Builders of microscopes, laser tools and measuring machines need a small linear motor positioning stage to build into their own instruments, where it scans a sample or steps an optic. They buy it from a supplier of motion components and run it from a separate drive. It has to move smoothly at low speed and lie low under the optics.

The stage is mounted level on a flat plate in a clean, dry room at 15 to 30 °C and works daily. Service staff must be able to change cables and position sensor with the table in place and the stage still bolted down. A broken wire must stop the axis, not leave it without limits. It is a premium product: performance comes before price, but price still counts. About 200 are needed a year.

The maker is a precision engineering firm with turning, milling, grinding, sheet cutting and assembly. Outside suppliers offer castings, mouldings, electronics, coatings, windings and catalogue parts.

| Need | Target or limit |
|---|---|
| Working stroke | 25 mm |
| Speed | 0.6 m/s |
| Force | 3 N continuous, 12 N peak |
| Payload | 100 N, straight down |
| Motor's position-dependent force, no current | at most 0.5 N |
| Heat at 3 N | at most 5 W |
| Width x length x height, without cables | at most 90 x 125 x 26 mm |
| Mass with plugs, without cables | at most 0.7 kg |
| Runaway at peak force, full payload | no damage |
| Mounting plate | M4 threads 37 mm apart across, 100 mm along; two 3 mm pins 75 mm apart across, midway |
| Payload plates | two rows of seven M2 screws, 10 mm pitch, rows 37 mm apart |
| Drive | 48 V three-phase and 5 V; 13W3 female and 15-way high-density male connectors; 1 Vpp encoder input; up to 1.5 m away |

## Design

**What the numbers ask for**

To touch 0.6 m/s in the middle of a 25 mm stroke, the table must accelerate over 12.5 mm: 0.6² / (2 x 0.0125) = 14.4 m/s². The 12 N peak does that for 12 / 14.4 = 0.83 kg in all. I estimate the moving parts at 0.26 kg, so full speed is for payloads up to about 0.5 kg. With 10 kg on the table, the same force gives 1.2 m/s² and about 0.17 m/s. Full speed with the full payload would take 10.26 x 14.4 = 148 N, where the brief asks for 12 N. The buyer must say which payload has to reach 0.6 m/s; until then this stays open.

**Magnets move, coils stand still**

Moving coils would be lighter. The magnets weigh 25 g and their steel yoke about 56 g, which costs 0.081 x 14.4 = 1.2 N of the peak. But moving coils would bring their heat to the payload and drag a flexing cable. I put the coils in the base and the magnets under the table, so no wire moves.

Iron teeth between the coils would add force, but would pull the table from pole to pole, and only 0.5 N of that is allowed. A coil between two magnet rows avoids it. Two yokes of 4 mm, two magnets of 3 mm, the coil and two gaps take 18.2 mm, which leaves 7.8 mm of the 26 for floor and table. It also doubles the magnets. I choose one row of magnets over flat, toothless coils on a steel plate.

The stack is then 2.5 floor, 2 back iron, 0.1 foil, 3 coil, 0.6 air, 3 magnet, 3.6 yoke and 8.2 table: 23 mm.

**Force from three coils**

Eight poles alternate at 9 mm pitch, and three coils at 12 mm pitch span four of them. Each coil has 135 turns. With an estimated 0.5 T over 20 mm of magnet, a coil gives 2 x 135 x 0.5 x 0.020 = 2.7 N/A. Three phases with the winding's spread give 2.7 x 1.5 x 1.41 x 0.87 = 5.0 N per ampere RMS. I plan with 4.4.

- Rated: 3 / 4.4 = 0.7 A, and 3 x 0.7² x 3 ohm = 4.4 W.
- Peak: 12 / 4.4 = 2.7 A, about 66 W. In one second that warms 12 g of copper by some 14 K, so the drive must limit the peak to a second.

The magnet track is 63 mm long and the coil set 35.8 mm, so the coils stay wholly under it to 13.6 mm from the middle. The back iron's ends run back at 45 degrees over one pole, and the end magnets have half width. Both soften the edges that cause cogging, which I estimate at under 0.4 N.

Two thermistors in series sit between the coils. Each touches two coils, so every phase is watched.

**Guides for a short stroke**

Miniature recirculating rails would fit: with blocks about 17 mm wide and 8 mm high the stage grows to about 89 x 25 mm. But balls entering the load zone disturb slow motion, and their endless travel is wasted on 25 mm. Crossed roller guides take 12.5 x 6 mm a side.

Each guide has sixteen 2 mm rollers, eight of them facing the load. The payload, the moving parts and an estimated 21 N of magnetic pull put about 62 N on a guide. At the stroke's end the table's centre stands 6.25 mm from the cage's, which brings the end roller to about 20 N, or 800 MPa on its 1.15 mm raceway, before preload. That is far below the 4000 MPa allowed. A pinion between two racks keeps each cage from creeping.

The left outer rail lies against a milled shoulder. The right one has 0.35 mm behind it, and four M2.5 set screws press it inward for preload.

The length follows: 60 mm inner rail, 30 mm between buffers, two buffers and two stop blocks of 5 mm each make 110 mm.

**A read head that needs no setting**

An optical head in the base looks up at a glass scale under the table. It lies in a lane milled in the same setup as the rail seats, with 0.05 mm a side, which holds its yaw within 0.4 degrees, where 1 is allowed. The lane's floor sets the 0.6 mm gap. An adjustable bracket would need room and a skilled hand at every change.

**Limits before buffers**

Hall switches on the board sense a bar magnet in the table. The magnet keeps both limit switches conducting over the stroke, so a broken core reads as a limit. They open 13.3 mm from the middle, within 0.65 mm: outside the 12.5 mm stroke and at least 1 mm before the buffer at 15 mm. With 10 kg, 12 N stops the table in that millimetre from only about 48 mm/s, so limit searches run below 45 mm/s. Faster moves rely on the drive's soft limits.

A runaway from one buffer to the opposite switch gathers 12 N x 28.3 mm = 0.34 J. I estimate that this squeezes the polyurethane buffer by 2 mm with 500 N. The buffer sits 11.2 mm up and the block's two M2 screws 3.8 mm up, so together they pull 500 x 11.2 / 3.8 = 1470 N. The nearer one takes about 1060 N, or 510 MPa. Common stainless screws yield at 450 MPa, so these are class 10.9.

**Cutting from stock**

At 200 a year a casting die does not pay, and the rail seats would need milling anyway. Base, table, stop blocks and cable clamp are milled from 6061 aluminium and anodised. In base and table both rail seats are cut in one clamping, as its last step. The larger pockets have 3 mm corner radii for a 6 mm cutter.

Yoke and back iron are laser-cut mild steel, nickel plated. The coil frame and the cover over the wiring are phenolic laminate, because magnets sweep closely over them and would raise eddy currents in metal. For the same reason the aluminium floor is sunk by 1.5 mm where the magnets pass at the near end. The foil under the coils is PET. Guides, coils, magnets, encoder, sockets and plugs are bought.

**Cables out of the far end**

The motor cable is 3.5 mm thick and 2 m long, the encoder cable 2.3 mm and 1.7 m. Glands would not pass a finished plug. Both cables lie in open grooves under one clamp bar, which squeezes them by 9% and presses the motor cable's screen on bare metal. An M4 earth screw sits beside them.

**Building and servicing it**

1. Bond and pot the stator, lay it in the base and screw it on from below.
2. Fit read head, board, plugs, cables, clamp and cover, then the outer rails.
3. Fit magnets, scale and inner rails to the table.
4. Set in the greased cages and run the table on from the near end. It lies in both guides before its magnets reach the iron.
5. Bolt the base to a flat plate, set the preload, and tighten the right rail through the table's access holes.
6. Add stop blocks and buffers.

For service the table goes to its near stop. Cover, clamp and both head screws then lie open, provided the payload does not overhang the table's far end.

**Check against the brief**

| Target | Verdict |
|---|---|
| Stroke 25 mm | 26.6 mm between limits, 25.3 mm at their worst spread; switching points to be measured |
| 0.6 m/s | Open until the buyer names the payload for it; to be tested up to about 0.5 kg. With 10 kg only about 0.17 m/s |
| 3 N and 12 N | To be tested; 0.7 A and 2.7 A planned |
| Payload 100 N | Static load met over the table's centre; about 800 MPa of 4000 on the end roller, before preload. Life in daily work isn't shown; to be worked out with preload |
| Cogging 0.5 N | To be tested, with smoothness at low speed; estimate under 0.4 N |
| Heat 5 W | 4.4 W worked out; to be tested |
| Size | Met; 80 x 113.5 x 23 mm with the earth screw |
| Mass 0.7 kg | Estimate 0.6 kg; to be weighed |
| Runaway | To be tested; estimate 3500 MPa on the end roller, of 4000. It rises with the height of the payload's centre of mass, which the buyer must give |
| Mounting, payload and drive interfaces | Met in size: M4 holes 37 x 100 mm, pins 75 mm, M2 rows 7 x 10 mm pitch, 37 mm apart; plugs 13W3 male, 15-way female. Pin layout to be agreed |
| Drive 1.5 m away | Met; the shorter cable is 1.7 m |
| Service in place | Met if no payload overhangs the far end: the table stops 3 mm short of the nearer head screw's centre. Overhang to be asked of the buyer |
| Broken wire | Met for the limit switches; for motor and encoder wires it rests on the drive, to be tested. Missed where one of a phase's two cores breaks unseen; each phase needs a single core and way rated for 2.7 A |
| Price | Not costed; quotes for 200 a year needed before release |

Weak spots that remain:

- There is no brake, and the stops are not made for a free-running load. With 10 kg I expect the end rollers to pass their 4000 MPa at about 0.5 J: a shove of 0.3 m/s, or a slide down a 10 degree tilt. The block screws yield at about 0.9 J. The payload comes off before the stage is carried. Still open: if the buyer expects such shoves in use, the buffers must be longer.
- The thin floor needs a flat plate under it. Unbolted, the preload bows it by an estimated 9 µm.
- The pin holes leave 1 mm of wall at the sides.
- There are no seals, so the stage stays in clean rooms.

design.py (build123d, millimetres) builds the pieces and their assembly, and ends with product, the parts list, where each made piece names the folder of its shop programs. Part 1 of 2:

FILE: design.py
"""Low-profile linear motor stage: one direct-drive slide on crossed roller guides, with a linear encoder."""
import math

from build123d import *


# ---- Main sizes. x runs across, y along the travel, z up from the mounting face
WIDTH, HEIGHT = 80, 23
BASE_L = 110  # the base runs on behind the table by the stroke
TABLE_L = 70
TABLE_Y = -13
STROKE = 25  # working stroke
CORNER, EDGE, LEAD_IN = 1.2, 0.3, 0.5  # chamfers on upright corners, on edges, and at the mouth of a deep pocket
FLOOR_Z, SEAT_Z, SHOULDER_Z, WING_Z = 7.7, 8.2, 14, 15
PITCH = {2: 0.4, 2.5: 0.45, 3: 0.5, 4: 0.7}  # of the metric threads
SEAT_PLAY, GLUE_GAP = 0.3, 0.1  # a side, round what is screwed into a seat, and round what is bonded into one

# ---- Crossed roller guides: a bought set of two rails, racks, cage, pinion, rollers and end screws; width, lengths and hole pitch are to order
GUIDE_X, GUIDE_W, RAIL_H, RAIL_GAP, RAIL_EDGE = 30, 12.5, 6, 0.5, 0.3
GUIDE_Z, RAIL_TOP = SEAT_Z + RAIL_H / 2, SEAT_Z + RAIL_H
INNER_L, OUTER_L = 60, 80
RAIL_HOLE, RAIL_PITCH, END_HOLE = 3.85, 20, 3.5  # from the middle of the pair
INNER_YS = [RAIL_PITCH * k for k in (-1, 0, 1)]
OUTER_YS = [RAIL_PITCH * k for k in (-1.5, -0.5, 0.5, 1.5)]
RAIL_CBORE_D, RAIL_CBORE_H = 4.4, 2
END_HEAD_D, END_HEAD_H, END_SCREW_L = 5, 1.5, 4
# Sixteen rollers on raceways 1.15 wide: a blow on the buffer with 10 kg on the table puts 390 N and 3500 MPa on the end roller, of 4000 allowed
ROLLER_D, ROLLER_L, ROLLER_PITCH, CAGE_L = 2, 1.9, 2.4, 44
ROLLER_YS = [side * ROLLER_PITCH * (k + 1.5) for side in (-1, 1) for k in range(8)]
RELIEF_W, RELIEF_X, RACK_X, RACK_SLOT = 0.7, 2.15, 1.55, 0.4  # relief groove and the rack in it
PINION_R, PINION_TEETH, PINION_T = 1.7, 10, 0.3
RACK_PITCH = 2 * math.pi * PINION_R / PINION_TEETH

# ---- Stop blocks and buffers. Peak force from one buffer to the opposite limit switch squeezes a buffer by 2 mm, with 500 N.
# The buffers meet the bare ends of the left inner rail
BLOCK_W, BLOCK_T, BLOCK_CORNER, BLOCK_EDGE = 15.6, 5, 1, 0.2
BLOCK_X, BLOCK_Y = (BLOCK_W - WIDTH) / 2, BASE_L / 2 - BLOCK_T
BLOCK_SCREW_X, BLOCK_SCREW_Z, BLOCK_CBORE_D, BLOCK_CBORE_H = 4.2, 3.8, 4.5, 2.2
BUFFER_X, BUFFER_D, BUFFER_L, BUFFER_PLATE = 5.5, 6, 5, 0.8
HALF_TRAVEL = BLOCK_Y - BUFFER_L - INNER_L / 2

# ---- Base
SEAT_X, DATUM_X, ADJUST_X = 30.8, GUIDE_X + GUIDE_W / 2, 36.6  # rail seat; left and right shoulder
NOTCH_X, NOTCH_CORNER = -24.1, 0.6
MOUNT_X, MOUNT_Y, MOUNT_D, MOUNT_CBORE_D, MOUNT_CBORE_H = 18.5, 50, 4.5, 8, 4.6  # for ISO 4762 M4
DOWEL_X, DOWEL_D, DOWEL_H = 37.5, 3, 4  # 3 H7 locating holes underneath
EARTH_X, EARTH_Z = 34, 5  # M4 earth point
PRELOAD_D, PRELOAD_L = 2.5, 3  # set screws in the right shoulder
POCKET_X, POCKET_Z, POCKET_R, BED_Z = -24.7, 3.1, 3, 2.5  # left wall and floor of the board's pocket, and the floor of the motor's bed
ARM_Y, BAY_Y, BAY_W = 0.6, 40, 26  # where the switches' pocket and the cable bay begin, and the bay's width
TROUGH_W, TROUGH_Y, TROUGH_Z = 24, -45, 6.2  # keeps the aluminium away from the passing magnets
TAP_DEPTH = {"rail": 4.8, "block": 6, "earth": 6, "yoke": 5.2, "insert": 5}

# ---- Table
RIB_X, RIB_CORNER = GUIDE_X - GUIDE_W / 2, 1.8
PAD_X = 29.4  # outer edge of the inner rails' seats
RELIEVED_X, RELIEVED_Y, RELIEF_R = -21.7, INNER_L / 2 - 0.5, 3  # the rib's left ends give way to the buffers
TABLE_HOLE_D, TABLE_CBORE_D, TABLE_CBORE_H = 3.4, 5.8, 3.3
ACCESS_D, ACCESS_CSK = 3.6, 4.4  # a key reaches the outer rails' screws through these
INSERT_X, INSERT_PITCH, INSERT_D, INSERT_L = 18.5, 10, 2.5, 4  # M2 payload threads in steel inserts
INSERT_AT = [(side * INSERT_X, INSERT_PITCH * k) for side in (-1, 1) for k in range(-3, 4)]

# ---- Motor: eight alternating poles, 18 mm period, three coils over four poles, 0.6 mm air gap.
# Half-width end magnets and the back iron's pointed ends keep the cogging under 0.4 N
POLE, POLES, MAGNET_L, MAGNET_W, END_MAGNET_W, MAGNET_T = 9, 8, 20, 8, 4, 3
SLOT_YS = [POLE * (k - (POLES - 1) / 2) for k in range(POLES)]
MAGNET_YS, END_MAGNET_Y = SLOT_YS[1:-1], SLOT_YS[-1] - (MAGNET_W - END_MAGNET_W) / 2
YOKE_W, YOKE_L, YOKE_T, YOKE_R, SLOT_W, SLOT_H = 31, 64, 4, 3, MAGNET_W + 2 * GLUE_GAP, 0.4
YOKE_Z = SEAT_Z + MAGNET_T - SLOT_H
YOKE_SCREWS = [(side * 13, y) for side in (-1, 1) for y in (MAGNET_YS[0], MAGNET_YS[-1])]
COIL_PITCH, COIL_L, COIL_W, COIL_T, COIL_BUILD = POLE * 4 / 3, 28.6, 11.8, 3, 4.4
COIL_YS = [COIL_PITCH * k for k in (-1, 0, 1)]
STATOR_LEFT, STATOR_RIGHT = -18, 15.5  # the left side is wider by the groove for the leads
IRON_L, IRON_NOSE, IRON_T = 42, 3, 2
FOIL_T, FOIL_HOLE_D = 0.1, 1.8  # insulates the winding from the iron
COIL_Z = BED_Z + IRON_T + FOIL_T
FRAME_L, FRAME_R, WEB_X, COIL_PLAY = 39, 1, 11, 0.15
STATOR_SCREWS, STATOR_SCREW_L = [(side * 6.5, y) for side in (-1, 1) for y in COIL_YS[::2]], 4  # they end in the iron, 0.4 mm under the foil
GUSSET_YS = [side * COIL_PITCH / 2 for side in (-1, 1)]  # between the rounded corners of two coils
PIN_D, PIN_L, PIN_HOLE_D, PIN_AT = 1.5, 4, 1.55, [(13.5, y) for y in GUSSET_YS]  # dowels place foil and frame on the iron
BEAD_D, BEAD_H, BEAD_X = 1.6, 2.4, -11.8  # a thermistor in each left gusset lies against two coils, so every phase is watched
GROOVE_X, GROOVE_Y, GROOVE_W, GROOVE_H = -15.4, -12.5, 3, 2

# ---- Encoder. The head fits a lane that is milled with the rail seats: its walls hold the yaw within 0.4 degrees, its end stops the head
# over the screw holes, and its floor sets the gap of 0.6 mm. Both screws lie open from above with the table at its near stop
SCALE_X, SCALE_Y, SCALE_W, SCALE_L, SCALE_T = 20.5, 13, 4, 36, 1
HEAD_X, HEAD_Y, HEAD_W, HEAD_L, HEAD_H, HEAD_PLAY = 21.2, 20, 7.8, 22, 4.5, 0.05
HEAD_SCREWS, HEAD_CBORE_D, HEAD_CBORE_H, WINDOW_L = [(HEAD_X, y) for y in (23, 28)], 4.2, 2.2, 6
HEAD_END = HEAD_Y + HEAD_L / 2

# ---- Switches. The south pole of a bar magnet keeps both limit switches conducting over the stroke; each opens when the bar's end passes it.
# A disc at each end of the bar, north pole down, makes that edge sharp within 0.25 mm
TRIP_X, BAR_Y, BAR_L, TRIP_D, TRIP_H = -20.5, 8, 32, 4, 3
TRIP_AT = [(TRIP_X, BAR_Y + end * (BAR_L + TRIP_D) / 2) for end in (-1, 1)]
LIMIT = STROKE / 2 + 0.8  # within 0.65 mm with all play: outside the working stroke, and 1 mm or more before the buffer
REFERENCE = -3  # this switch tells the drive on which side it stands, and changes just before the scale's mark
SWITCH_YS = [BAR_Y + BAR_L / 2 + REFERENCE, BAR_Y + BAR_L / 2 - LIMIT, BAR_Y - BAR_L / 2 + LIMIT]  # reference, near limit, far limit

# ---- Sensor board and its sockets (Molex Pico-Lock, 1.5 mm pitch; two ways for each phase)
BOARD_T = 0.8
BOARD = [(-24.3, 1, 3), (-18.6, 1, 0.5), (-18.6, 21.7, 2), (15.4, 21.7, 1), (15.4, 33, 1), (4, 40, 1), (4, 44.4, 2), (-24.3, 44.4, 3)]  # x, y, radius
BOARD_SCREWS = [(-10.5, 42), (1.3, 42)]
COIL_SOCKET, CABLE_SOCKET = (-20.3, 33.3), (3.3, 27.8)
COIL_WAYS, CABLE_WAYS, PHASE_WAYS, WAY_PITCH = 8, 12, 6, 1.5
SOCKET_H, SOCKET_BACK, SOCKET_MOUTH, PLUG_OUT = 2, 2.8, 3.4, 2.3
WAY_Z = POCKET_Z + BOARD_T + SOCKET_H / 2

# ---- Wire cover and cable clamp, flush with the base's floor. With the table at its near stop both lift off; then each cable comes out
# with the plugs at its ends, the read head draws out level from under the table, and the board tilts out after it
COVER_W, COVER_L, COVER_T, COVER_R, COVER_Y = 60, 22, 1.5, 3, 33.5
COVER_Z = FLOOR_Z - COVER_T
COVER_SCREWS, COVER_SCREW_L = [(side * 27.3, 38) for side in (-1, 1)], 5
CLAMP_W, CLAMP_L, CLAMP_Z = BAY_W - 2 * SEAT_PLAY, 6, 4.9
CLAMP_Y, CLAMP_T = (BASE_L - CLAMP_L) / 2, FLOOR_Z - CLAMP_Z
CLAMP_SCREWS, CLAMP_SCREW_L = [(side * 9.5, CLAMP_Y) for side in (-1, 1)], 6
CABLE_X, JACKET_Y = 4.5, 47  # each cable from the middle, and where the motor cable's jacket ends
SADDLES = [(-CABLE_X, 4, 1.6), (CABLE_X, 2.5, 1.05)]  # x, diameter and depth of the grooves in base and clamp; they squeeze each cable by 9%
FLARE_L, FLARE_H = 1.5, 0.4  # the grooves open out where the cables leave
CSK_D, CSK_SINK = 4.5, 0.1  # ISO 10642 M2 head, and how far it lies under the mounting face
M2_CLOSE, M2_CLEAR = 2.2, 2.4

# ---- Cables and D-sub plugs (IEC 60807-3 shells B and E)
MOTOR_CABLE_D, ENCODER_CABLE_D = 3.5, 2.3
LEAD_D, SIGNAL_D, LEAD_BEND = 0.7, 0.45, 2.8  # AWG 26 and AWG 32 cores, and their bends
HOOD_T = 12.6  # both hoods are flush with the standard flange
FLANGE_T, SHELL_H, JACK_D = 0.5, 5.9, 2.8
LIP_L, LIP_T, B_LIP_W, E_LIP_W = 1.8, 1.2, 30, 14  # the hoods' lips reach over the flanges
EAR_L, EAR_T, LID_T = 2.5, 1.5, 2  # ears guard the jack screws' heads; the encoder plug's lid
B_SHELL, B_SCREWS, B_HOOD_W, B_NECK_W, B_FRONT, B_HOOD_L, B_BOOT_L = (38.96, 8.36), 47.04, 53.4, 24, 9, 32, 8
E_SHELL, E_SCREWS, E_HOOD_W, E_BODY_W, E_FRONT, E_HOOD_L, E_BOOT_L = (16.33, 7.9), 24.99, 31, 21, 8, 33, 19
POWER_PINS = [(15.6, 0), (8.7, 0), (-15.6, 0)]  # 13W3: three phases
SIGNAL_PINS = [(-3.2 - 2.74 * k, side * 1.42) for side in (-1, 1) for k in range(3)]
MOTOR_PLUG_AT, MOTOR_PLUG_TURN = (114.2, -90.5), (122, -4.5, 15)  # where it lies; heading, pitch, roll
ENCODER_PLUG_AT, ENCODER_PLUG_TURN = (56, -38), (-3, -16, 0)
# the motor cable is 2 m long, the encoder's 1.7 m; both lie coiled. A turn: middle x and y, radius, height, rise toward +x and toward +y
MOTOR_COIL = [(120.5, 17.5, 47.5, 16, 0.5, 2), (120.5, 17.5, 42.5, 19, -0.5, 2.5), (121.5, 16, 39, 14, 0, 2), (122, 14, 42.5, 11, -0.5, 0.5),
              (123, 13, 38, 7.5, -1, 2.5), (127, 11.5, 45.5, 6.5, 0.5, 0.5), (125.5, 11, 40, 2, -1, 0.5), (126.5, 8, 40, 2.5, 0.5, -0.5)]
ENCODER_COIL = [(122, 19, 37, 24, 2.5, 1.5), (121.5, 18.5, 34.5, 25.5, 2.5, 1), (123, 17.5, 32, 24.5, 0.5, 0), (123, 16, 35.5, 18, 5.5, 0.5),
                (125.5, 15, 31, 15, 4.5, 2.5), (124.5, 15, 26.5, 19.5, 6.5, 1), (125, 12.5, 26.5, 20, 1.5, 0), (125, 12, 28.5, 23.5, 2, 4.5)]

LOW = (Align.CENTER, Align.CENTER, Align.MIN)
HIGH = (Align.CENTER, Align.CENTER, Align.MAX)


def facing(at, normal):
    """A work plane on a face that looks along normal."""
    return Plane(origin=at, z_dir=normal)


def tapped(d, depth, pitch=None):
    """A blind thread at each location, with the core hole three pitches deeper."""
    pitch = pitch or PITCH[d]
    Hole(d / 2, depth)
    Hole((d - pitch) / 2, depth + 3 * pitch)


# ================================================================ Made pieces
def base_outline():
    with BuildSketch() as sketch:
        Rectangle(WIDTH, BASE_L)
        chamfer(sketch.vertices().group_by(Axis.X)[-1], CORNER)
    return sketch.sketch


def outline_of(left, right, near, far, z):
    """The outline of a pocket, on its floor."""
    with BuildSketch(Plane.XY.offset(z)) as sketch:
        with Locations(((left + right) / 2, (near + far) / 2)):
            RectangleRounded(right - left, far - near, POCKET_R)
    return sketch.sketch


def base_seats():
    """Left and right wall, near and far end, and floor of the pockets that have a lead-in."""
    end, lane = IRON_L / 2 + SEAT_PLAY, HEAD_W / 2 + HEAD_PLAY
    return {"stator's bed": (STATOR_LEFT - SEAT_PLAY, STATOR_RIGHT + SEAT_PLAY, -end, end, BED_Z),
            "read head's lane": (HEAD_X - lane, HEAD_X + lane, HEAD_Y - HEAD_L / 2 - HEAD_PLAY, COVER_Y + COVER_L / 2 + SEAT_PLAY, POCKET_Z)}


def base_pockets():
    """The same of the plain pockets. Each is no wider than what it holds, for the floor carries the guides' preload."""
    near, far = (COVER_Y + end * (COVER_L / 2 + SEAT_PLAY) for end in (-1, 1))
    return {"cover recess": (-COVER_W / 2 - SEAT_PLAY, COVER_W / 2 + SEAT_PLAY, near, far, COVER_Z),
            "board pocket": (POCKET_X, STATOR_RIGHT + SEAT_PLAY, COIL_PITCH, far, POCKET_Z),
            "switch pocket": (POCKET_X, STATOR_LEFT + POCKET_R, ARM_Y, near, POCKET_Z),
            "encoder cable's way": (BAY_W / 2 - POCKET_R, HEAD_X + HEAD_W / 2 + HEAD_PLAY, HEAD_END, far, POCKET_Z),
            "cable bay": (-BAY_W / 2, BAY_W / 2, BAY_Y, CLAMP_Y - CLAMP_L / 2, POCKET_Z),
            "clamp seat": (-BAY_W / 2, BAY_W / 2, BAY_Y, BASE_L / 2 + POCKET_R + 1, CLAMP_Z),
            "magnet trough": (-TROUGH_W / 2, TROUGH_W / 2, TROUGH_Y, COIL_YS[0], TROUGH_Z)}


def saddles(way):
    """Cuts both cables' grooves, with their flared mouths, down (-1) or up (1) from the clamp's seat."""
    for x, diameter, depth in SADDLES:
        with Locations((x, BASE_L / 2 - FLARE_L, CLAMP_Z + way * (depth - diameter / 2))):
            for tilt in (0, way * math.degrees(math.atan(FLARE_H / FLARE_L))):
                Cylinder(diameter / 2, 2 * (FLARE_L + 1 if tilt else CLAMP_L), rotation=(90 + tilt, 0, 0), mode=Mode.SUBTRACT)


def make_base():
    with BuildPart() as base:
        extrude(base_outline(), SHOULDER_Z)
        chamfer(base.edges().group_by(Axis.Z)[-1], EDGE)
        # channel with a raised seat for each outer rail
        with BuildSketch(Plane.XZ):
            Polygon((-DATUM_X, HEIGHT), (-DATUM_X, SEAT_Z), (-SEAT_X, SEAT_Z), (-SEAT_X, FLOOR_Z), (SEAT_X, FLOOR_Z),
                    (SEAT_X, SEAT_Z), (ADJUST_X, SEAT_Z), (ADJUST_X, HEIGHT), align=None)
        extrude(amount=BASE_L, both=True, mode=Mode.SUBTRACT)
        # notches for the stop blocks
        with BuildSketch():
            Polygon((-WIDTH, BLOCK_Y), (NOTCH_X, BLOCK_Y), (NOTCH_X, BASE_L / 2 - NOTCH_CORNER), (NOTCH_X + NOTCH_CORNER, BASE_L / 2),
                    (-WIDTH, BASE_L / 2), align=None)
            mirror(about=Plane.XZ)
        extrude(amount=HEIGHT, mode=Mode.SUBTRACT)
        # the seats of stator and read head with their lead-ins, the pockets round them and the cables' grooves
        for seat in base_seats().values():
            extrude(outline_of(*seat), FLOOR_Z, mode=Mode.SUBTRACT)
        floor = base.faces().filter_by(Plane.XY).filter_by_position(Axis.Z, FLOOR_Z - 0.01, FLOOR_Z + 0.01)[0]
        chamfer(floor.inner_wires().edges(), EDGE)
        for pocket in base_pockets().values():
            extrude(outline_of(*pocket), FLOOR_Z, mode=Mode.SUBTRACT)
        saddles(-1)
        # holes from above
        with Locations((0, 0, FLOOR_Z)), GridLocations(2 * MOUNT_X, 2 * MOUNT_Y, 2, 2):
            CounterBoreHole(MOUNT_D / 2, MOUNT_CBORE_D / 2, MOUNT_CBORE_H)
        with Locations(*[(side * (GUIDE_X + RAIL_HOLE), y, SEAT_Z) for side in (-1, 1) for y in OUTER_YS]):
            tapped(2, TAP_DEPTH["rail"])
        with Locations(*[(x, y, POCKET_Z) for x, y in BOARD_SCREWS + HEAD_SCREWS + COVER_SCREWS + CLAMP_SCREWS]):
            Hole(1)
        # holes from below
        with Locations(*[facing((x, y, 0), (0, 0, -1)) for x, y in STATOR_SCREWS]):
            CounterSinkHole(M2_CLEAR / 2, CSK_D / 2 + CSK_SINK, depth=POCKET_Z, counter_sink_angle=90)
        with Locations(*[facing((side * DOWEL_X, 0, 0), (0, 0, -1)) for side in (-1, 1)]):
            Hole(DOWEL_D / 2, DOWEL_H)
            Hole(DOWEL_D / 2 - 0.1, DOWEL_H + 0.6)
            Cone(DOWEL_D / 2, DOWEL_D / 2 + EDGE, EDGE, align=HIGH, mode=Mode.SUBTRACT)
        # threads for the stop blocks, the earth screw and the preload screws
        with Locations(*[facing((BLOCK_X + side * BLOCK_SCREW_X, end * BLOCK_Y, BLOCK_SCREW_Z), (0, end, 0)) for side in (-1, 1) for end in (-1, 1)]):
            tapped(2, TAP_DEPTH["block"])
        with Locations(facing((EARTH_X, BASE_L / 2, EARTH_Z), (0, 1, 0))):
            tapped(4, TAP_DEPTH["earth"])
        with Locations(*[facing((WIDTH / 2, y, GUIDE_Z), (1, 0, 0)) for y in OUTER_YS]):
            Hole(PRELOAD_D / 2, WIDTH / 2 - GUIDE_X)
    return base.part


def table_outline():
    with BuildSketch(Plane.XY.offset(WING_Z)) as sketch:
        Rectangle(WIDTH, TABLE_L)
        chamfer(sketch.vertices(), CORNER)
    return sketch.sketch


def scale_recess():
    return SlotCenterToCenter(SCALE_L + 2 * GLUE_GAP, SCALE_W + 2 * GLUE_GAP, rotation=90)


def trip_recess():
    return SlotCenterToCenter(BAR_L + TRIP_D, TRIP_D + 2 * GLUE_GAP, rotation=90)


def yoke_seat():
    return RectangleRounded(YOKE_W + 2 * SEAT_PLAY, YOKE_L + 2 * SEAT_PLAY, YOKE_R)


def make_table():
    with BuildPart() as table:
        extrude(table_outline(), HEIGHT - WING_Z)
        chamfer(table.edges().group_by(Axis.Z)[-1], EDGE)
        # seats of the inner rails, and the rib between them
        with Locations((0, 0, WING_Z)):
            Box(2 * PAD_X, TABLE_L, WING_Z - RAIL_TOP, align=HIGH)
        with BuildSketch(Plane.XY.offset(SEAT_Z)) as rib:
            Rectangle(2 * RIB_X, TABLE_L)
            chamfer(rib.vertices().group_by(Axis.X)[-1], RIB_CORNER)
        extrude(amount=RAIL_TOP - SEAT_Z)
        chamfer(table.edges().filter_by(Axis.Y).group_by(Axis.Z)[0], EDGE)  # leads the rails in
        # room for the buffers at both left ends
        with BuildSketch(Plane.XY.offset(SEAT_Z)) as relief:
            Polygon((-WIDTH, RELIEVED_Y), (RELIEVED_X, RELIEVED_Y), (RELIEVED_X, TABLE_L / 2 - RIB_CORNER), (RELIEVED_X + RIB_CORNER, TABLE_L / 2),
                    (-WIDTH, TABLE_L / 2), align=None)
            fillet(relief.vertices().group_by(Axis.Y)[0].sort_by(Axis.X)[-1], RELIEF_R)
            mirror(about=Plane.XZ)
        extrude(amount=WING_Z - SEAT_Z, dir=(0, 0, 1), mode=Mode.SUBTRACT)
        # pockets for the magnet track, the switches' magnets and the scale
        with BuildSketch(Plane.XY.offset(SEAT_Z)):
            with Locations((TRIP_X, BAR_Y)):
                trip_recess()
        extrude(amount=TRIP_H, mode=Mode.SUBTRACT)
        chamfer(table.faces().sort_by(Axis.Z)[0].inner_wires()[0].edges(), EDGE)
        with BuildSketch(Plane.XY.offset(SEAT_Z)):
            yoke_seat()
        extrude(amount=YOKE_Z + YOKE_T - SEAT_Z, mode=Mode.SUBTRACT)
        chamfer(table.faces().sort_by(Axis.Z)[0].inner_wires().sort_by(SortBy.LENGTH)[-1].edges(), LEAD_IN)
        with BuildSketch(Plane.XY.offset(SEAT_Z)):
            with Locations((SCALE_X, SCALE_Y)):
                scale_recess()
        extrude(amount=SCALE_T, mode=Mode.SUBTRACT)
        with Locations(*[facing((x, y, YOKE_Z + YOKE_T), (0, 0, -1)) for x, y in YOKE_SCREWS]):
            tapped(2, TAP_DEPTH["yoke"])
        # three pairs of hole rows on top
        with Locations(*[(x, y, HEIGHT) for x, y in INSERT_AT]):
            tapped(INSERT_D, TAP_DEPTH["insert"], PITCH[2])
        with Locations(*[(side * (GUIDE_X - RAIL_HOLE), y, HEIGHT) for side in (-1, 1) for y in INNER_YS]):
            CounterBoreHole(TABLE_HOLE_D / 2, TABLE_CBORE_D / 2, TABLE_CBORE_H)
        with Locations(*[(side * (GUIDE_X + RAIL_HOLE), y, HEIGHT) for side in (-1, 1) for y in INNER_YS]):
            CounterSinkHole(ACCESS_D / 2, ACCESS_CSK / 2, counter_sink_angle=90)
    return table.part


def make_stop_block():
    """Its back lies on y = 0. It is symmetrical, so one piece serves both ends."""
    with BuildPart() as block:
        Box(BLOCK_W, BLOCK_T, SHOULDER_Z, align=(Align.CENTER, Align.MAX, Align.MIN))
        chamfer(block.edges().filter_by(Axis.Z).group_by(Axis.Y)[0], BLOCK_CORNER)
        chamfer(block.edges().filter_by(Axis.X).group_by(Axis.Y)[0], BLOCK_EDGE)
        with Locations(*[facing((side * BLOCK_SCREW_X, -BLOCK_T, BLOCK_SCREW_Z), (0, -1, 0)) for side in (-1, 1)]):
            CounterBoreHole(M2_CLOSE / 2, BLOCK_CBORE_D / 2, BLOCK_CBORE_H)
            Cone(BLOCK_CBORE_D / 2, BLOCK_CBORE_D / 2 + BLOCK_EDGE, BLOCK_EDGE, align=HIGH, mode=Mode.SUBTRACT)
        with Locations(*[facing((side * BUFFER_X, -BLOCK_T, GUIDE_Z), (0, -1, 0)) for side in (-1, 1)]):
            CounterSinkHole(1, M2_CLEAR / 2, counter_sink_angle=90)
    return block.part


def make_magnet_yoke():
    """Shallow slots set the magnets at the pole pitch"""
    with BuildPart() as yoke:
        with BuildSketch():
            RectangleRounded(YOKE_W, YOKE_L, YOKE_R)
        extrude(amount=YOKE_T)
        with Locations(*[(0, y) for y in SLOT_YS]):
            Box(YOKE_W, SLOT_W, SLOT_H, align=LOW, mode=Mode.SUBTRACT)
        with Locations(*YOKE_SCREWS):
            Hole(M2_CLOSE / 2)
    return yoke.part


def iron_outline():
    """Each end runs back at 45 degrees over one pole pitch."""
    nose, tip = IRON_NOSE / 2, IRON_L / 2
    end = [(STATOR_RIGHT, tip - POLE), (nose + POLE, tip - POLE), (nose, tip), (-nose, tip), (-nose - POLE, tip - POLE), (STATOR_LEFT, tip - POLE)]
    with BuildSketch() as sketch:
        Polygon(*end, *[(x, -y) for x, y in end[::-1]], align=None)
        fillet(sketch.vertices(), 1)
    return sketch.sketch


def make_back_iron():
    """Closes the flux behind the coils and leads their heat into the base"""
    with BuildPart() as iron:
        extrude(iron_outline(), IRON_T)
        with Locations(*STATOR_SCREWS):
            Hole(1)
        with Locations(*PIN_AT):
            Hole(PIN_HOLE_D / 2)
    return iron.part


def frame_window():
    with BuildSketch() as sketch:
        with Locations(*[(0, y) for y in COIL_YS]):
            RectangleRounded(COIL_L + 2 * COIL_PLAY, COIL_W + 2 * COIL_PLAY, COIL_BUILD + 1)
        with Locations((WEB_X, 0)):  # the left gussets stay open for the thermistors
            Rectangle(WEB_X + COIL_L / 2 + COIL_PLAY, 2 * COIL_PITCH, align=(Align.MAX, Align.CENTER))
    return sketch.sketch


def frame_outline():
    with BuildSketch() as sketch:
        with Locations(((STATOR_LEFT + STATOR_RIGHT) / 2, 0)):
            RectangleRounded(STATOR_RIGHT - STATOR_LEFT, FRAME_L, FRAME_R)
    return sketch.sketch


def make_insulating_foil():
    """Lies between coils and iron, covers the iron's edges and screw holes, and keeps the potting in"""
    with BuildPart() as foil:
        extrude(frame_outline(), FOIL_T)
        with Locations(*PIN_AT):
            Hole(FOIL_HOLE_D / 2)
    return foil.part


def make_coil_frame():
    """Sets the coils at their pitch. A groove underneath holds their star point and leads them to the far end"""
    with BuildPart() as frame:
        extrude(frame_outline(), COIL_T)
        extrude(frame_window(), COIL_T, mode=Mode.SUBTRACT)
        with BuildSketch():
            SlotCenterPoint((GROOVE_X, FRAME_L / 2), (GROOVE_X, GROOVE_Y), GROOVE_W)
        extrude(amount=GROOVE_H, mode=Mode.SUBTRACT)
        with Locations(*PIN_AT):
            Hole(PIN_HOLE_D / 2)
    return frame.part


def board_outline():
    with BuildSketch() as sketch:
        Polygon(*[(x, y) for x, y, _ in BOARD], align=None)
        for x, y, radius in BOARD:
            fillet(sketch.vertices().sort_by_distance((x, y))[0], radius)
    return sketch.sketch


def make_sensor_board():
    """Two sockets and three Hall switches"""
    with BuildPart() as board:
        extrude(board_outline(), BOARD_T)
        with Locations(*BOARD_SCREWS):
            Hole(M2_CLOSE / 2)
    return board.part


def cover_outline():
    with BuildSketch() as sketch:
        with Locations((0, COVER_Y)):
            Rectangle(COVER_W, COVER_L)
        with Locations((HEAD_X - HEAD_W / 2 - SEAT_PLAY, HEAD_END + SEAT_PLAY)):  # goes round the read head
            Rectangle(COVER_W, COVER_L, align=(Align.MIN, Align.MAX), mode=Mode.SUBTRACT)
        fillet(sketch.vertices(), COVER_R)
    return sketch.sketch


def make_wire_cover():
    """Keeps the wires from the table. Laminate, so the magnets raise no eddy currents in it"""
    with BuildPart() as cover:
        extrude(cover_outline(), COVER_T)
        with Locations(*[(x, y, COVER_T) for x, y in COVER_SCREWS]):
            CounterSinkHole(M2_CLEAR / 2, CSK_D / 2, counter_sink_angle=90)
    return cover.part


def clamp_outline():
    with BuildSketch(Plane.XY.offset(CLAMP_Z)) as sketch:
        with Locations((0, CLAMP_Y)):
            RectangleRounded(CLAMP_W, CLAMP_L, 1)
    return sketch.sketch


def make_cable_clamp():
    """Grips both cables, and presses the motor cable's folded-back screen on the base"""
    with BuildPart() as clamp:
        extrude(clamp_outline(), CLAMP_T)
        saddles(1)
        with Locations(*[(x, y, FLOOR_Z) for x, y in CLAMP_SCREWS]):
            CounterSinkHole(M2_CLEAR / 2, CSK_D / 2, counter_sink_angle=90)
    return clamp.part


# ================================================================ Guide set; the pair's middle is the origin
def rail(length, holes):
    apex, face, back, half = ROLLER_D / math.sqrt(2), RAIL_GAP / 2, GUIDE_W / 2, RAIL_H / 2
    with BuildPart() as part:
        with BuildSketch(Plane.XZ) as section:
            with Locations(((face + back) / 2, 0)):
                Rectangle(back - face, RAIL_H)
            chamfer(section.vertices(), RAIL_EDGE)
            RegularPolygon(apex, 4, mode=Mode.SUBTRACT)
            Rectangle(2 * RELIEF_X, RELIEF_W, mode=Mode.SUBTRACT)
        extrude(amount=length / 2, both=True)
        with Locations(*[(RAIL_HOLE, y, half) for y in holes]):
            CounterBoreHole(1.5, RAIL_CBORE_D / 2, RAIL_CBORE_H)
        with Locations(*[facing((END_HOLE, end * length / 2, 0), (0, end, 0)) for end in (-1, 1)]):
            Hole(1, END_SCREW_L + 1)
    return part.part


def make_outer_rail():
    return rail(OUTER_L, OUTER_YS)


def make_inner_rail():
    return rail(INNER_L, INNER_YS)


def rack(length):
    """A ladder rack in a rail's relief groove"""
    with BuildPart() as part:
        with BuildSketch(Plane.XZ):
            with Locations(((RACK_X + RELIEF_X) / 2, 0)):
                Rectangle(RELIEF_X - RACK_X, RELIEF_W)
            with Locations((RELIEF_X, 0)):
                Rectangle(0.6, RACK_SLOT, mode=Mode.SUBTRACT)
        extrude(amount=length / 2, both=True)
        with Locations((RACK_X, 0)), GridLocations(0, RACK_PITCH, 1, 2 * int((length / 2 - 1) / RACK_PITCH) + 1):
            Box(1, 0.68, RACK_SLOT, mode=Mode.SUBTRACT)
    return part.part


def make_outer_rack():
    return rack(OUTER_L)


def make_inner_rack():
    return rack(INNER_L)


def roller_places():
    """Each roller is crossed with its neighbours."""
    return [Location((0, y, 0), (0, 45 if k % 2 else -45, 0)) for k, y in enumerate(sorted(ROLLER_YS))]


def make_roller():
    with BuildPart() as roller:
        Cylinder(ROLLER_D / 2, ROLLER_L)
        chamfer(roller.edges().filter_by(GeomType.CIRCLE), 0.1)
    return roller.part


def make_cage():
    """A resin strip with stiffening flanges, oval pockets and the pinion's holder"""
    with BuildPart() as cage:
        with BuildSketch(Plane.XZ):
            Rectangle(RAIL_GAP - 0.2, RAIL_H - 0.6)
            with GridLocations(0, RAIL_H - 0.8, 1, 2):
                Rectangle(RAIL_GAP - 0.1, 0.2)
        extrude(amount=CAGE_L / 2, both=True)
        with BuildSketch(Plane.XZ):
            RegularPolygon(1.25, 4)
        extrude(amount=2.5, both=True)
        Box(3, 4.2, PINION_T + 0.1, mode=Mode.SUBTRACT)
        Cylinder(0.33, 1.5, mode=Mode.SUBTRACT)
        with Locations(*roller_places()):
            Cylinder(ROLLER_D / 2 + 0.02, ROLLER_L + 0.04, mode=Mode.SUBTRACT)
    return cage.part


def make_pinion():
    with BuildPart() as pinion:
        with BuildSketch():
            Circle(PINION_R - 0.22)
            with PolarLocations(PINION_R, PINION_TEETH):
                Polygon((-0.3, -0.22), (0, -0.22), (0.3, -0.07), (0.3, 0.07), (0, 0.22), (-0.3, 0.22), align=None)
        extrude(amount=PINION_T / 2, both=True)
        Cylinder(0.3, 1.4)
    return pinion.part


# ================================================================ Screws
def cross_recess(top, span, depth):
    with Locations(Location((0, 0, top), (0, 0, 25)), Location((0, 0, top), (0, 0, 115))):
        Box(span, span / 4.5, depth, align=HIGH, mode=Mode.SUBTRACT)


def lobed_recess(top, across):
    with BuildSketch(Plane.XY.offset(top)) as sketch:
        Circle(across / 2)
        with PolarLocations(0.54 * across, 6):
            Circle(0.18 * across, mode=Mode.SUBTRACT)
    return sketch.sketch


def cap_screw(d, length, head_d, recess):
    """ISO 14579: cylinder head with a hexalobular socket."""
    with BuildPart() as screw:
        Cylinder(head_d / 2, d, align=LOW)
        Cylinder(d / 2, length, align=HIGH)
        chamfer(screw.edges().group_by(Axis.Z)[0] + screw.edges().group_by(Axis.Z)[-1], d / 10)
        extrude(lobed_recess(d, recess), -0.4 * d, mode=Mode.SUBTRACT)
    return screw.part


def make_table_screw():
    return cap_screw(3, 10, 5.5, 2.8)


def make_block_screw():
    return cap_screw(2, 8, 3.8, 1.75)


def make_rail_screw():
    return cap_screw(2, 8, 3.8, 1.75)


def make_yoke_screw():
    return cap_screw(2, 8, 3.8, 1.75)


def make_rail_end_screw():
    with BuildPart() as screw:
        Cylinder(END_HEAD_D / 2, END_HEAD_H, align=LOW)
        fillet(screw.edges().group_by(Axis.Z)[-1], 0.4)
        Cylinder(1, END_SCREW_L, align=HIGH)
        cross_recess(END_HEAD_H, 2.5, 1)
    return screw.part


def flush_screw(length):
    with BuildPart() as screw:
        Cone(1, CSK_D / 2, CSK_D / 2 - 1, align=HIGH)
        Cylinder(1, length, align=HIGH)
        with BuildSketch():
            RegularPolygon(0.65, 6, major_radius=False)
        extrude(amount=-0.8, mode=Mode.SUBTRACT)
    return screw.part


def make_stator_screw():
    return flush_screw(STATOR_SCREW_L)


def make_cover_screw():
    return flush_screw(COVER_SCREW_L)


def make_clamp_screw():
    return flush_screw(CLAMP_SCREW_L)


def make_head_screw():
    return cap_screw(2, 5, 3.8, 1.75)


def make_board_screw():
    with BuildPart() as screw:
        Cylinder(2, 1.6, align=LOW)
        fillet(screw.edges().group_by(Axis.Z)[-1], 0.8)
        Cylinder(1, 3, align=HIGH)
        cross_recess(1.6, 2, 1)
    return screw.part


def make_preload_screw():
    with BuildPart() as screw:
        Cylinder(PRELOAD_D / 2, PRELOAD_L, align=HIGH)
        chamfer(screw.edges().group_by(Axis.Z)[0], 0.3)
        with BuildSketch():
            RegularPolygon(0.65, 6, major_radius=False)
        extrude(amount=-1.2, mode=Mode.SUBTRACT)
    return screw.part


def make_earth_screw():
    with BuildPart() as screw:
        Cylinder(3.8, 2.2, align=LOW)
        fillet(screw.edges().group_by(Axis.Z)[-1], 1.9)
        Cylinder(2, 6, align=HIGH)
        with BuildSketch(Plane.XY.offset(2.2)):
            RegularPolygon(1.25, 6, major_radius=False)
        extrude(amount=-1.3, mode=Mode.SUBTRACT)
    return screw.part


def make_earth_washer():
    with BuildPart() as washer:
        Cylinder(4.5, 0.8, align=LOW)
        Hole(2.15)
    return washer.part


def make_toothed_washer():
    """Bites through the anodised skin."""
    with BuildPart() as washer:
        Cylinder(4, 0.5, align=LOW)
        Hole(2.15)
        with PolarLocations(4, 8):
            Box(2, 1.2, 1, mode=Mode.SUBTRACT)
    return washer.part


def make_thread_insert():
    with BuildPart() as insert:
        Cylinder(INSERT_D / 2, INSERT_L, align=HIGH)
        Hole(1)
    return insert.part


# ================================================================ Other bought parts
def make_buffer_stud():
    with BuildPart() as stud:
        Cylinder(BUFFER_D / 2 - 0.6, BUFFER_PLATE, align=LOW)
        Cylinder(1, BLOCK_T, align=HIGH)
        chamfer(stud.edges().group_by(Axis.Z)[0], 0.1)
    return stud.part


def make_buffer():
    with BuildPart() as buffer:
        with Locations((0, 0, BUFFER_PLATE)):
            Cylinder(BUFFER_D / 2, BUFFER_L - BUFFER_PLATE, align=LOW)
        fillet(buffer.edges().filter_by(GeomType.CIRCLE), 0.4)
    return buffer.part


def block_magnet(width):
    with BuildPart() as magnet:
        Box(MAGNET_L, width, MAGNET_T, align=LOW)
        chamfer(magnet.edges(), 0.15)
    return magnet.part


def make_motor_magnet():
    return block_magnet(MAGNET_W)


def make_end_magnet():
    return block_magnet(END_MAGNET_W)


def make_coil():
    with BuildPart() as coil:
        with BuildSketch():
            RectangleRounded(COIL_L, COIL_W, COIL_BUILD + 1)
            RectangleRounded(COIL_L - 2 * COIL_BUILD, COIL_W - 2 * COIL_BUILD, 1, mode=Mode.SUBTRACT)
        extrude(amount=COIL_T)
    return coil.part


def make_thermistor():
    with BuildPart() as bead:
        Cylinder(BEAD_D / 2, BEAD_H, align=LOW)
        fillet(bead.edges().filter_by(GeomType.CIRCLE), 0.4)
    return bead.part


def make_stator_pin():
    with BuildPart() as pin:
        Cylinder(PIN_D / 2, PIN_L, align=LOW)
        chamfer(pin.edges().filter_by(GeomType.CIRCLE), 0.15)
    return pin.part


def make_bar_magnet():
    with BuildPart() as magnet:
        Box(TRIP_D, BAR_L, TRIP_H, align=LOW)
        chamfer(magnet.edges(), 0.15)
    return magnet.part


def make_trip_magnet():
    with BuildPart() as magnet:
        Cylinder(TRIP_D / 2, TRIP_H, align=LOW)
        chamfer(magnet.edges().filter_by(GeomType.CIRCLE), 0.2)
    return magnet.part


def make_scale():
    with BuildPart() as scale:
        Box(SCALE_W, SCALE_L, SCALE_T, align=LOW)
    return scale.part


def make_read_head():
    with BuildPart() as head:
        with BuildSketch():
            RectangleRounded(HEAD_W, HEAD_L, POCKET_R)
        extrude(amount=HEAD_H)
        with Locations((SCALE_X - HEAD_X, SCALE_Y - HEAD_Y, HEAD_H)):
            Box(SCALE_W, WINDOW_L, 0.3, align=HIGH, mode=Mode.SUBTRACT)  # optical window
        with Locations(*[(0, y - HEAD_Y, HEAD_H) for _, y in HEAD_SCREWS]):
            CounterBoreHole(M2_CLEAR / 2, HEAD_CBORE_D / 2, HEAD_CBORE_H)
    return head.part


def socket(ways):
    """Its mouth looks along -y; a key groove takes the plug one way round only"""
    with BuildPart() as part:
        with Locations((0, SOCKET_BACK)):
            Box(WAY_PITCH * ways + 3.8, SOCKET_BACK + SOCKET_MOUTH, SOCKET_H, align=(Align.CENTER, Align.MAX, Align.MIN))
        with Locations((0, 0, SOCKET_H / 2)):
            Box(WAY_PITCH * ways + 0.6, 6, 1.4, align=(Align.CENTER, Align.MAX, Align.CENTER), mode=Mode.SUBTRACT)
        with Locations((WAY_PITCH * ways / 2 + 0.6, 0, SOCKET_H / 2)):
            Box(0.6, 6, 0.7, align=(Align.CENTER, Align.MAX, Align.MIN), mode=Mode.SUBTRACT)
        with Locations((0, -1.5, SOCKET_H)), GridLocations(WAY_PITCH * (ways - 1), 0, 2, 1):
            Box(1.6, 1.4, 1, mode=Mode.SUBTRACT)  # latch windows
    return part.part


def plug(ways):
    with BuildPart() as part:
        with Locations((0, 0, SOCKET_H / 2)):
            Box(WAY_PITCH * ways + 0.6, SOCKET_MOUTH, 1.4, align=(Align.CENTER, Align.MAX, Align.CENTER))
        with Locations((WAY_PITCH * ways / 2 + 0.6, 0, SOCKET_H / 2)):
            Box(0.6, SOCKET_MOUTH, 0.7, align=(Align.CENTER, Align.MAX, Align.MIN))
        with Locations((0, -SOCKET_MOUTH, SOCKET_H / 2)):
            Box(WAY_PITCH * ways + 1, PLUG_OUT, 1.8, align=(Align.CENTER, Align.MAX, Align.CENTER))
        with BuildSketch(*[Plane.YZ.offset(side * WAY_PITCH * (ways - 1) / 2) for side in (-1, 1)]):
            Polygon((-2.15, 1.7), (-0.9, 1.7), (-2.15, 2), align=None)  # latch barbs
        extrude(amount=0.7, both=True)
    return part.part


def make_coil_socket():
    return socket(COIL_WAYS)


def make_cable_socket():
    return socket(CABLE_WAYS)


def make_coil_plug():
    return plug(COIL_WAYS)


def make_cable_plug():
    return plug(CABLE_WAYS)


# ================================================================ D-sub plugs: x runs from the hood's face back to the cable
def d_shape(size, grow=0):
    """The D of a D-sub shell, in the hood's face."""
    with BuildSketch(Plane.YZ) as sketch:
        Trapezoid(size[0] + 0.8 + 2 * grow, size[1] + 2 * grow, 80, rotation=180)
        fillet(sketch.vertices(), 2.5 + grow)
    return sketch.sketch


def jack_places(spacing):
    return [facing((0, side * spacing / 2, 0), (-1, 0, 0)) for side in (-1, 1)]


def lips(width, sides=(-1, 1), mode=Mode.ADD):
    """The hood's lips, or the notches that they take in the flange."""
    with Locations(*[(-LIP_L / 2, 0, side * (HOOD_T - LIP_T) / 2) for side in sides]):
        Box(LIP_L, width, LIP_T, mode=mode)


def make_jack_screw():
    """4-40 UNC; it stands out of the flange."""
    with BuildPart() as screw:
        Cylinder(JACK_D / 2, 3.5, align=LOW)
        chamfer(screw.edges().group_by(Axis.Z)[-1], 0.3)
        with Locations(*[(0, 0, 0.64 * k) for k in range(1, 5)]):
            Torus(JACK_D / 2 + 0.05, 0.22, mode=Mode.SUBTRACT)
        Cylinder(JACK_D / 2, FLANGE_T + 5, align=HIGH)
    return screw.part


def make_motor_plug_hood():
    """One of two like halves."""
    with BuildPart() as hood:
        with BuildSketch() as plan:
            Polygon((0, -B_HOOD_W / 2), (B_FRONT, -B_HOOD_W / 2), (B_FRONT, 2 - B_HOOD_W / 2), (B_HOOD_L, -B_NECK_W / 2), (B_HOOD_L, B_NECK_W / 2),
                    (B_FRONT, B_HOOD_W / 2 - 2), (B_FRONT, B_HOOD_W / 2), (0, B_HOOD_W / 2), align=None)
        extrude(amount=HOOD_T / 2)
        chamfer(hood.edges().group_by(Axis.Z)[0], 0.15)
        with Locations((B_FRONT, 0, HOOD_T / 2)):
            Box(EAR_L, B_HOOD_W, EAR_T, align=(Align.MIN, Align.CENTER, Align.MAX))
        chamfer(hood.edges().group_by(Axis.Z)[-1].filter_by(Axis.Y, reverse=True), 0.5)
        lips(B_LIP_W, sides=(1,))
        with Locations(*[(B_FRONT / 2, side * B_HOOD_W / 2, HOOD_T / 2) for side in (-1, 1)]):
            Box(4, 4, 1.8, align=HIGH, mode=Mode.SUBTRACT)  # latch windows
        with Locations((B_FRONT / 2, 0, HOOD_T / 2)):
            Box(B_FRONT / 2, B_LIP_W, 0.3, align=HIGH, mode=Mode.SUBTRACT)  # sunk panel
        with Locations((B_HOOD_L / 2, 0, HOOD_T / 2)), GridLocations(2.5, 0, 4, 1):
            Box(0.8, B_NECK_W, 0.3, align=HIGH, mode=Mode.SUBTRACT)  # grip
        with Locations(*jack_places(B_SCREWS)):
            Hole(JACK_D / 2, 5)
    return hood.part


def make_motor_plug_shell():
    with BuildPart() as shell:
        with BuildSketch(Plane.YZ):
            RectangleRounded(B_HOOD_W - 0.4, HOOD_T - 0.4, 1)
        extrude(amount=-FLANGE_T)
        lips(B_LIP_W, mode=Mode.SUBTRACT)
        extrude(d_shape(B_SHELL, 0.45), FLANGE_T + SHELL_H, dir=(-1, 0, 0))
        extrude(d_shape(B_SHELL), FLANGE_T + SHELL_H, dir=(-1, 0, 0), mode=Mode.SUBTRACT)
        with Locations(*jack_places(B_SCREWS)):
            Hole(JACK_D / 2)
    return shell.part


def make_motor_plug_insert():
    with BuildPart() as insert:
        extrude(d_shape(B_SHELL), 2, dir=(-1, 0, 0))
        with Locations(*[facing((-2, y, z), (-1, 0, 0)) for y, z in POWER_PINS]):
            CounterBoreHole(1.8, 2.7, 1)
        with Locations(*[facing((-2, y, z), (-1, 0, 0)) for y, z in SIGNAL_PINS]):
            Hole(0.5)
    return insert.part


def contact(d):
    with BuildPart() as pin:
        Cylinder(d / 2, FLANGE_T + SHELL_H, align=LOW)
        fillet(pin.edges().group_by(Axis.Z)[-1], 0.4 * d)
    return pin.part


def make_power_pin():
    return contact(3.6)


def make_signal_pin():
    return contact(1)


def make_motor_plug_boot():
    with BuildPart() as boot:
        Cylinder(4, B_BOOT_L, align=LOW)
        fillet(boot.edges().group_by(Axis.Z)[-1], 2)
    return boot.part

def encoder_hood_plan(front, blend):
    """A wide front and a narrow body, with a hollow blend between them."""
    with BuildSketch() as plan:
        Rectangle(E_HOOD_L, E_BODY_W, align=(Align.MIN, Align.CENTER))
        Rectangle(front, E_HOOD_W, align=(Align.MIN, Align.CENTER))
        fillet(plan.vertices().group_by(Axis.X)[1].sort_by(Axis.Y)[1:3], blend)
        fillet(plan.vertices().group_by(Axis.X)[-1], 1.5)
    return plan.sketch


def make_encoder_plug_hood():
    with BuildPart() as hood:
        extrude(encoder_hood_plan(E_FRONT + EAR_L, 3), HOOD_T / 2, both=True)
        with Locations((E_FRONT, 0)), GridLocations(0, (E_HOOD_W + E_BODY_W) / 2, 1, 2):  # room for the jack screws' heads between the ears
            Box(E_FRONT, (E_HOOD_W - E_BODY_W) / 2, HOOD_T - 2 * EAR_T, align=(Align.MIN, Align.CENTER, Align.CENTER), mode=Mode.SUBTRACT)
        chamfer([edge for face in hood.faces().sort_by(Axis.Z)[::len(hood.faces()) - 1] for edge in face.edges().filter_by(Axis.Y, reverse=True)], 0.4)
        lips(E_LIP_W)
        with BuildSketch(Plane.XY.offset(HOOD_T / 2 - LID_T)):  # the lid's seam
            Rectangle(E_HOOD_L, E_HOOD_W, align=(Align.MIN, Align.CENTER))
            offset(encoder_hood_plan(E_FRONT, 0.1), -0.2, mode=Mode.SUBTRACT)
        extrude(amount=0.15, mode=Mode.SUBTRACT)
        with Locations((E_FRONT / 2 + 0.5, 0)), Locations(*[(0, sy * E_HOOD_W / 2, sz * HOOD_T / 2) for sy in (-1, 1) for sz in (-1, 1)]):
            Box(5, 8, 3, mode=Mode.SUBTRACT)  # latch windows
        with Locations((E_HOOD_L - 10, 0)), GridLocations(2.2, E_BODY_W, 4, 2):
            Box(0.5, 0.6, HOOD_T, mode=Mode.SUBTRACT)  # grip
        with Locations((E_HOOD_L - 3.5, 0, HOOD_T / 2)), GridLocations(0, E_BODY_W - 8, 1, 2):
            Hole(2.2, 1.7)
            Hole(1, 5.7)
        with Locations(*jack_places(E_SCREWS)):
            Hole(JACK_D / 2, 5)
    return hood.part


def make_jack_screw_head():
    """Slotted; it sits between the encoder plug's ears."""
    with BuildPart() as head:
        Cylinder(2.2, 2, align=LOW)
        fillet(head.edges().group_by(Axis.Z)[-1], 0.6)
        with Locations((0, 0, 2)):
            Box(0.7, 5, 0.8, align=HIGH, mode=Mode.SUBTRACT)
    return head.part


def make_encoder_plug_shell():
    with BuildPart() as shell:
        with BuildSketch(Plane.YZ):
            RectangleRounded(E_HOOD_W - 0.2, HOOD_T - 0.4, 1)
        extrude(amount=-FLANGE_T)
        lips(E_LIP_W, mode=Mode.SUBTRACT)
        extrude(d_shape(E_SHELL), SHELL_H, dir=(-1, 0, 0))
        extrude(d_shape(E_SHELL, -0.4), SHELL_H, dir=(-1, 0, 0), mode=Mode.SUBTRACT)
        with Locations(*jack_places(E_SCREWS)):
            Hole(JACK_D / 2)
    return shell.part


def make_encoder_plug_insert():
    """Fifteen sockets in three rows"""
    with BuildPart() as insert:
        extrude(d_shape(E_SHELL, -0.4), SHELL_H, dir=(-1, 0, 0))
        with Locations(*[facing((-SHELL_H, 2.29 * (k - 2) + (0.57 if row else -0.57), 1.98 * row), (-1, 0, 0)) for row in (-1, 0, 1) for k in range(5)]):
            Hole(0.5, 4)
    return insert.part


def make_encoder_plug_boot():
    with BuildPart() as boot:
        with BuildSketch(Plane.XZ):
            Polygon((0, 0), (3.8, 0), (3.3, E_BOOT_L - 2.5), (3.6, E_BOOT_L - 2), (3.6, E_BOOT_L - 1.2), (2.4, E_BOOT_L), (0, E_BOOT_L), align=None)
        revolve(axis=Axis.Z)
    return boot.part


def lying(at, turn, shape):
    """The place of a plug that lies with its lowest edge on the floor."""
    heading, pitch, roll = turn
    tilt = Rot(0, 0, heading) * Rot(0, pitch, 0) * Rot(roll, 0, 0)
    return Pos(*at, -min((tilt * s).bounding_box().min.Z for s in shape)) * tilt


# ================================================================ Cable runs
def run(*points):
    """Points with their headings, all on the standing body."""
    return [["frame", [round(v, 2) for v in at], [round(v, 3) for v in Vector(way).normalized()]] for at, way in points]


def coiled(turns, start, end, sense):
    """A loose coil of cable, from one angle to another."""
    def at(angle):
        k = min(int((angle - start) / 360), len(turns) - 2)
        part = (angle - start) / 360 - k
        x, y, radius, z, rise_x, rise_y = (a + (b - a) * part for a, b in zip(turns[k], turns[k + 1]))
        c, s = math.cos(math.radians(angle)), sense * math.sin(math.radians(angle))
        return Vector(x + radius * c, y + radius * s, z + rise_x * c + rise_y * s)
    return [(at(a), at(a + 1) - at(a)) for a in range(start, end + 1, 45)]


def groove_place(column, layer):
    """x and z of a wire in the frame's groove: three columns, two layers of phase leads, and the thermistors' leads on top."""
    return GROOVE_X + (LEAD_D + 0.05) * (column - 1.5), COIL_Z + min(LEAD_D * (layer + 0.5), GROOVE_H - LEAD_D / 2)


def coil_lead(way):
    """From a coil or a thermistor along the frame's groove, and round a slack bend to its way in the coil plug."""
    pair, second = divmod(way, 2)
    if way < PHASE_WAYS:
        x, z = groove_place(pair, second)
        start = [((-COIL_L / 2, COIL_YS[pair], z), (-0.4, 1, 0)), ((x, COIL_YS[pair] + COIL_W / 2, z), (0, 1, 0))]
    else:
        x, z = groove_place(second, 2)
        start = [((BEAD_X - BEAD_D / 2, GUSSET_YS[second] + SIGNAL_D / 2, z), (-1, 0, 0)), ((x, GUSSET_YS[second] + COIL_BUILD, z), (0, 1, 0))]
    back, y = COIL_SOCKET[0] + SOCKET_MOUTH + PLUG_OUT, COIL_SOCKET[1] + WAY_PITCH * (way - (COIL_WAYS - 1) / 2)
    lane, low = back + LEAD_BEND + (LEAD_D + 0.1) * pair, WAY_Z + LEAD_D * second
    along = [((lane, y - LEAD_BEND - back_by, low), (0, 1, 0)) for back_by in ([WAY_PITCH * way, 0] if way else [0])]
    return run(*start, ((x, FRAME_L / 2, z), (0, 1, 0)), *along, ((back, y, WAY_Z), (-1, 0, 0)))


def star_link(first):
    """From a coil's other end to the next coil's."""
    x, z = groove_place(2, 0)
    return run(((-COIL_L / 2, COIL_YS[first], z), (-0.3, 1, 0)), ((x, GUSSET_YS[first], z), (0, 1, 0)), ((-COIL_L / 2, COIL_YS[first + 1], z), (0.3, 1, 0)))


def thermistor_link():
    """Puts both beads in series."""
    x, z = groove_place(2, 2)
    near, far = (y - SIGNAL_D / 2 for y in GUSSET_YS)
    return run(((BEAD_X - BEAD_D / 2, near, z), (-1, 0, 0)), ((x, near + LEAD_BEND, z), (0, 1, 0)), ((x, far - LEAD_BEND, z), (0, 1, 0)), ((BEAD_X - BEAD_D / 2, far, z), (1, 0, 0)))


def cable_core(way):
    """From the end of the motor cable's jacket, past the board's screws, to its way in the cable plug."""
    column, layer = divmod(way, 3)
    x, z = LEAD_D * (column - 1.5) - CABLE_X, CLAMP_Z + LEAD_D * (layer - 1) * 0.9
    back, end = CABLE_SOCKET[1] + SOCKET_MOUTH + PLUG_OUT, CABLE_SOCKET[0] + WAY_PITCH * (way - (CABLE_WAYS - 1) / 2)
    lane = back + LEAD_BEND + LEAD_D * column
    across = [((x + LEAD_BEND, lane, z), (1, 0, 0)), ((end - LEAD_BEND, lane, z), (1, 0, 0))] if end - x > 2 * LEAD_BEND + 0.5 else []
    return run(((x, JACKET_Y, z), (0, -1, 0)), ((x, lane + LEAD_BEND, z), (0, -1, 0)), *across, ((end, back, WAY_Z), (0, -1, 0)))


def twist_tie(middle, half_w, half_h, tail):
    """Once round a coil's bundle, then its loose tail."""
    x, y, z = middle
    loop = [((x + half_w * c, y + k / 3, z + half_h * s), (-s, 0, c)) for k, (c, s) in enumerate(((1, 0), (0, 1), (-1, 0), (0, -1), (1, 0)))]
    return run(*loop, *tail)


if __name__ == "__main__":
    table_at = Pos(0, TABLE_Y, 0)
    guides = [Pos(GUIDE_X, 0, GUIDE_Z), Pos(-GUIDE_X, 0, GUIDE_Z) * Rot(0, 0, 180)]  # right, left
    inners = [table_at * guide * Rot(0, 180, 0) for guide in guides]
    cages = [Pos(0, TABLE_Y / 2, 0) * guide for guide in guides]
    pinion_rate = math.degrees(0.5 / PINION_R)  # degrees for each millimetre of the table
    blocks = [Pos(BLOCK_X, -BLOCK_Y, 0), Pos(BLOCK_X, BLOCK_Y, 0) * Rot(0, 0, 180)]
    buffers = [Location(facing((BLOCK_X + BUFFER_X, end * BLOCK_Y, GUIDE_Z), (0, -end, 0))) for end in (-1, 1)]
    board_top = POCKET_Z + BOARD_T
    coil_socket_at, cable_socket_at = Pos(*COIL_SOCKET, board_top) * Rot(0, 0, 90), Pos(*CABLE_SOCKET, board_top) * Rot(0, 0, 180)
    down, toward_far, toward_near, along_x = Rot(180, 0, 0), Rot(-90, 0, 0), Rot(90, 0, 0), Rot(0, 90, 0)

    stop_block, buffer, buffer_stud, block_screw = make_stop_block(), make_buffer(), make_buffer_stud(), make_block_screw()
    outer_rail, inner_rail, outer_rack, inner_rack = make_outer_rail(), make_inner_rail(), make_outer_rack(), make_inner_rack()
    cage, pinion, roller, end_screw = make_cage(), make_pinion(), make_roller(), make_rail_end_screw()
    rail_screw, table_screw, yoke_screw, preload_screw = make_rail_screw(), make_table_screw(), make_yoke_screw(), make_preload_screw()
    stator_screw, cover_screw, clamp_screw = make_stator_screw(), make_cover_screw(), make_clamp_screw()
    head_screw, board_screw, insert, stator_pin, thermistor = make_head_screw(), make_board_screw(), make_thread_insert(), make_stator_pin(), make_thermistor()
    magnet, end_magnet, trip_magnet, coil = make_motor_magnet(), make_end_magnet(), make_trip_magnet(), make_coil()
    jack_screw, jack_head, power_pin, signal_pin = make_jack_screw(), make_jack_screw_head(), make_power_pin(), make_signal_pin()
    motor_hood, motor_shell, encoder_hood, encoder_shell = make_motor_plug_hood(), make_motor_plug_shell(), make_encoder_plug_hood(), make_encoder_plug_shell()
    motor_plug = lying(MOTOR_PLUG_AT, MOTOR_PLUG_TURN, [down * motor_hood, motor_shell])
    encoder_plug = lying(ENCODER_PLUG_AT, ENCODER_PLUG_TURN, [encoder_hood, encoder_shell])
    proud = Pos(-FLANGE_T, 0, 0)  # the jack screws start at the flange's face

    assembly = Compound(children=[
        Location() * make_base(),  # Base-1
        table_at * make_table(),  # Table-1
        *[table_at * Pos(x, y, HEIGHT) * insert for x, y in INSERT_AT],  # Thread insert
        *[table_at * Pos(side * (GUIDE_X - RAIL_HOLE), y, HEIGHT - TABLE_CBORE_H) * table_screw for side in (1, -1) for y in INNER_YS],  # Table screw
        *[place * stop_block for place in blocks],  # Stop block
        *[place * Pos(side * BLOCK_SCREW_X, BLOCK_CBORE_H - BLOCK_T, BLOCK_SCREW_Z) * toward_near * block_screw for place in blocks for side in (-1, 1)],  # Block screw
        *[place * buffer_stud for place in buffers],  # Buffer stud
        *[place * buffer for place in buffers],  # Buffer
        *[place * outer_rail for place in guides],  # Outer rail
        *[place * outer_rack for place in guides],  # Outer rack
        *[place * inner_rail for place in inners],  # Inner rail
        *[place * inner_rack for place in inners],  # Inner rack
        *[place * cage for place in cages],  # Cage
        *[place * Rot(0, 0, -side * pinion_rate * TABLE_Y) * pinion for place, side in zip(cages, (1, -1))],  # Pinion
        *[place * spot * roller for place in cages for spot in roller_places()],  # Roller
        *[place * Pos(END_HOLE, end * length / 2, 0) * Rot(-90 * end, 0, 0) * end_screw
          for places, length in ((guides, OUTER_L), (inners[:1], INNER_L)) for place in places for end in (-1, 1)],  # Rail end screw
        *[place * Pos(RAIL_HOLE, y, RAIL_H / 2 - RAIL_CBORE_H) * rail_screw for place in guides for y in OUTER_YS],  # Rail screw
        *[Pos(DATUM_X + PRELOAD_L, y, GUIDE_Z) * along_x * preload_screw for y in OUTER_YS],  # Preload screw
        table_at * Pos(0, 0, YOKE_Z) * make_magnet_yoke(),  # Magnet yoke-1
        *[table_at * Pos(0, y, SEAT_Z) * magnet for y in MAGNET_YS],  # Motor magnet
        *[table_at * Pos(0, end * END_MAGNET_Y, SEAT_Z) * end_magnet for end in (-1, 1)],  # End magnet
        *[table_at * Pos(x, y, YOKE_Z + SLOT_H) * down * yoke_screw for x, y in YOKE_SCREWS],  # Yoke screw
        table_at * Pos(SCALE_X, SCALE_Y, SEAT_Z) * make_scale(),  # Scale-1
        table_at * Pos(TRIP_X, BAR_Y, SEAT_Z) * make_bar_magnet(),  # Bar magnet-1
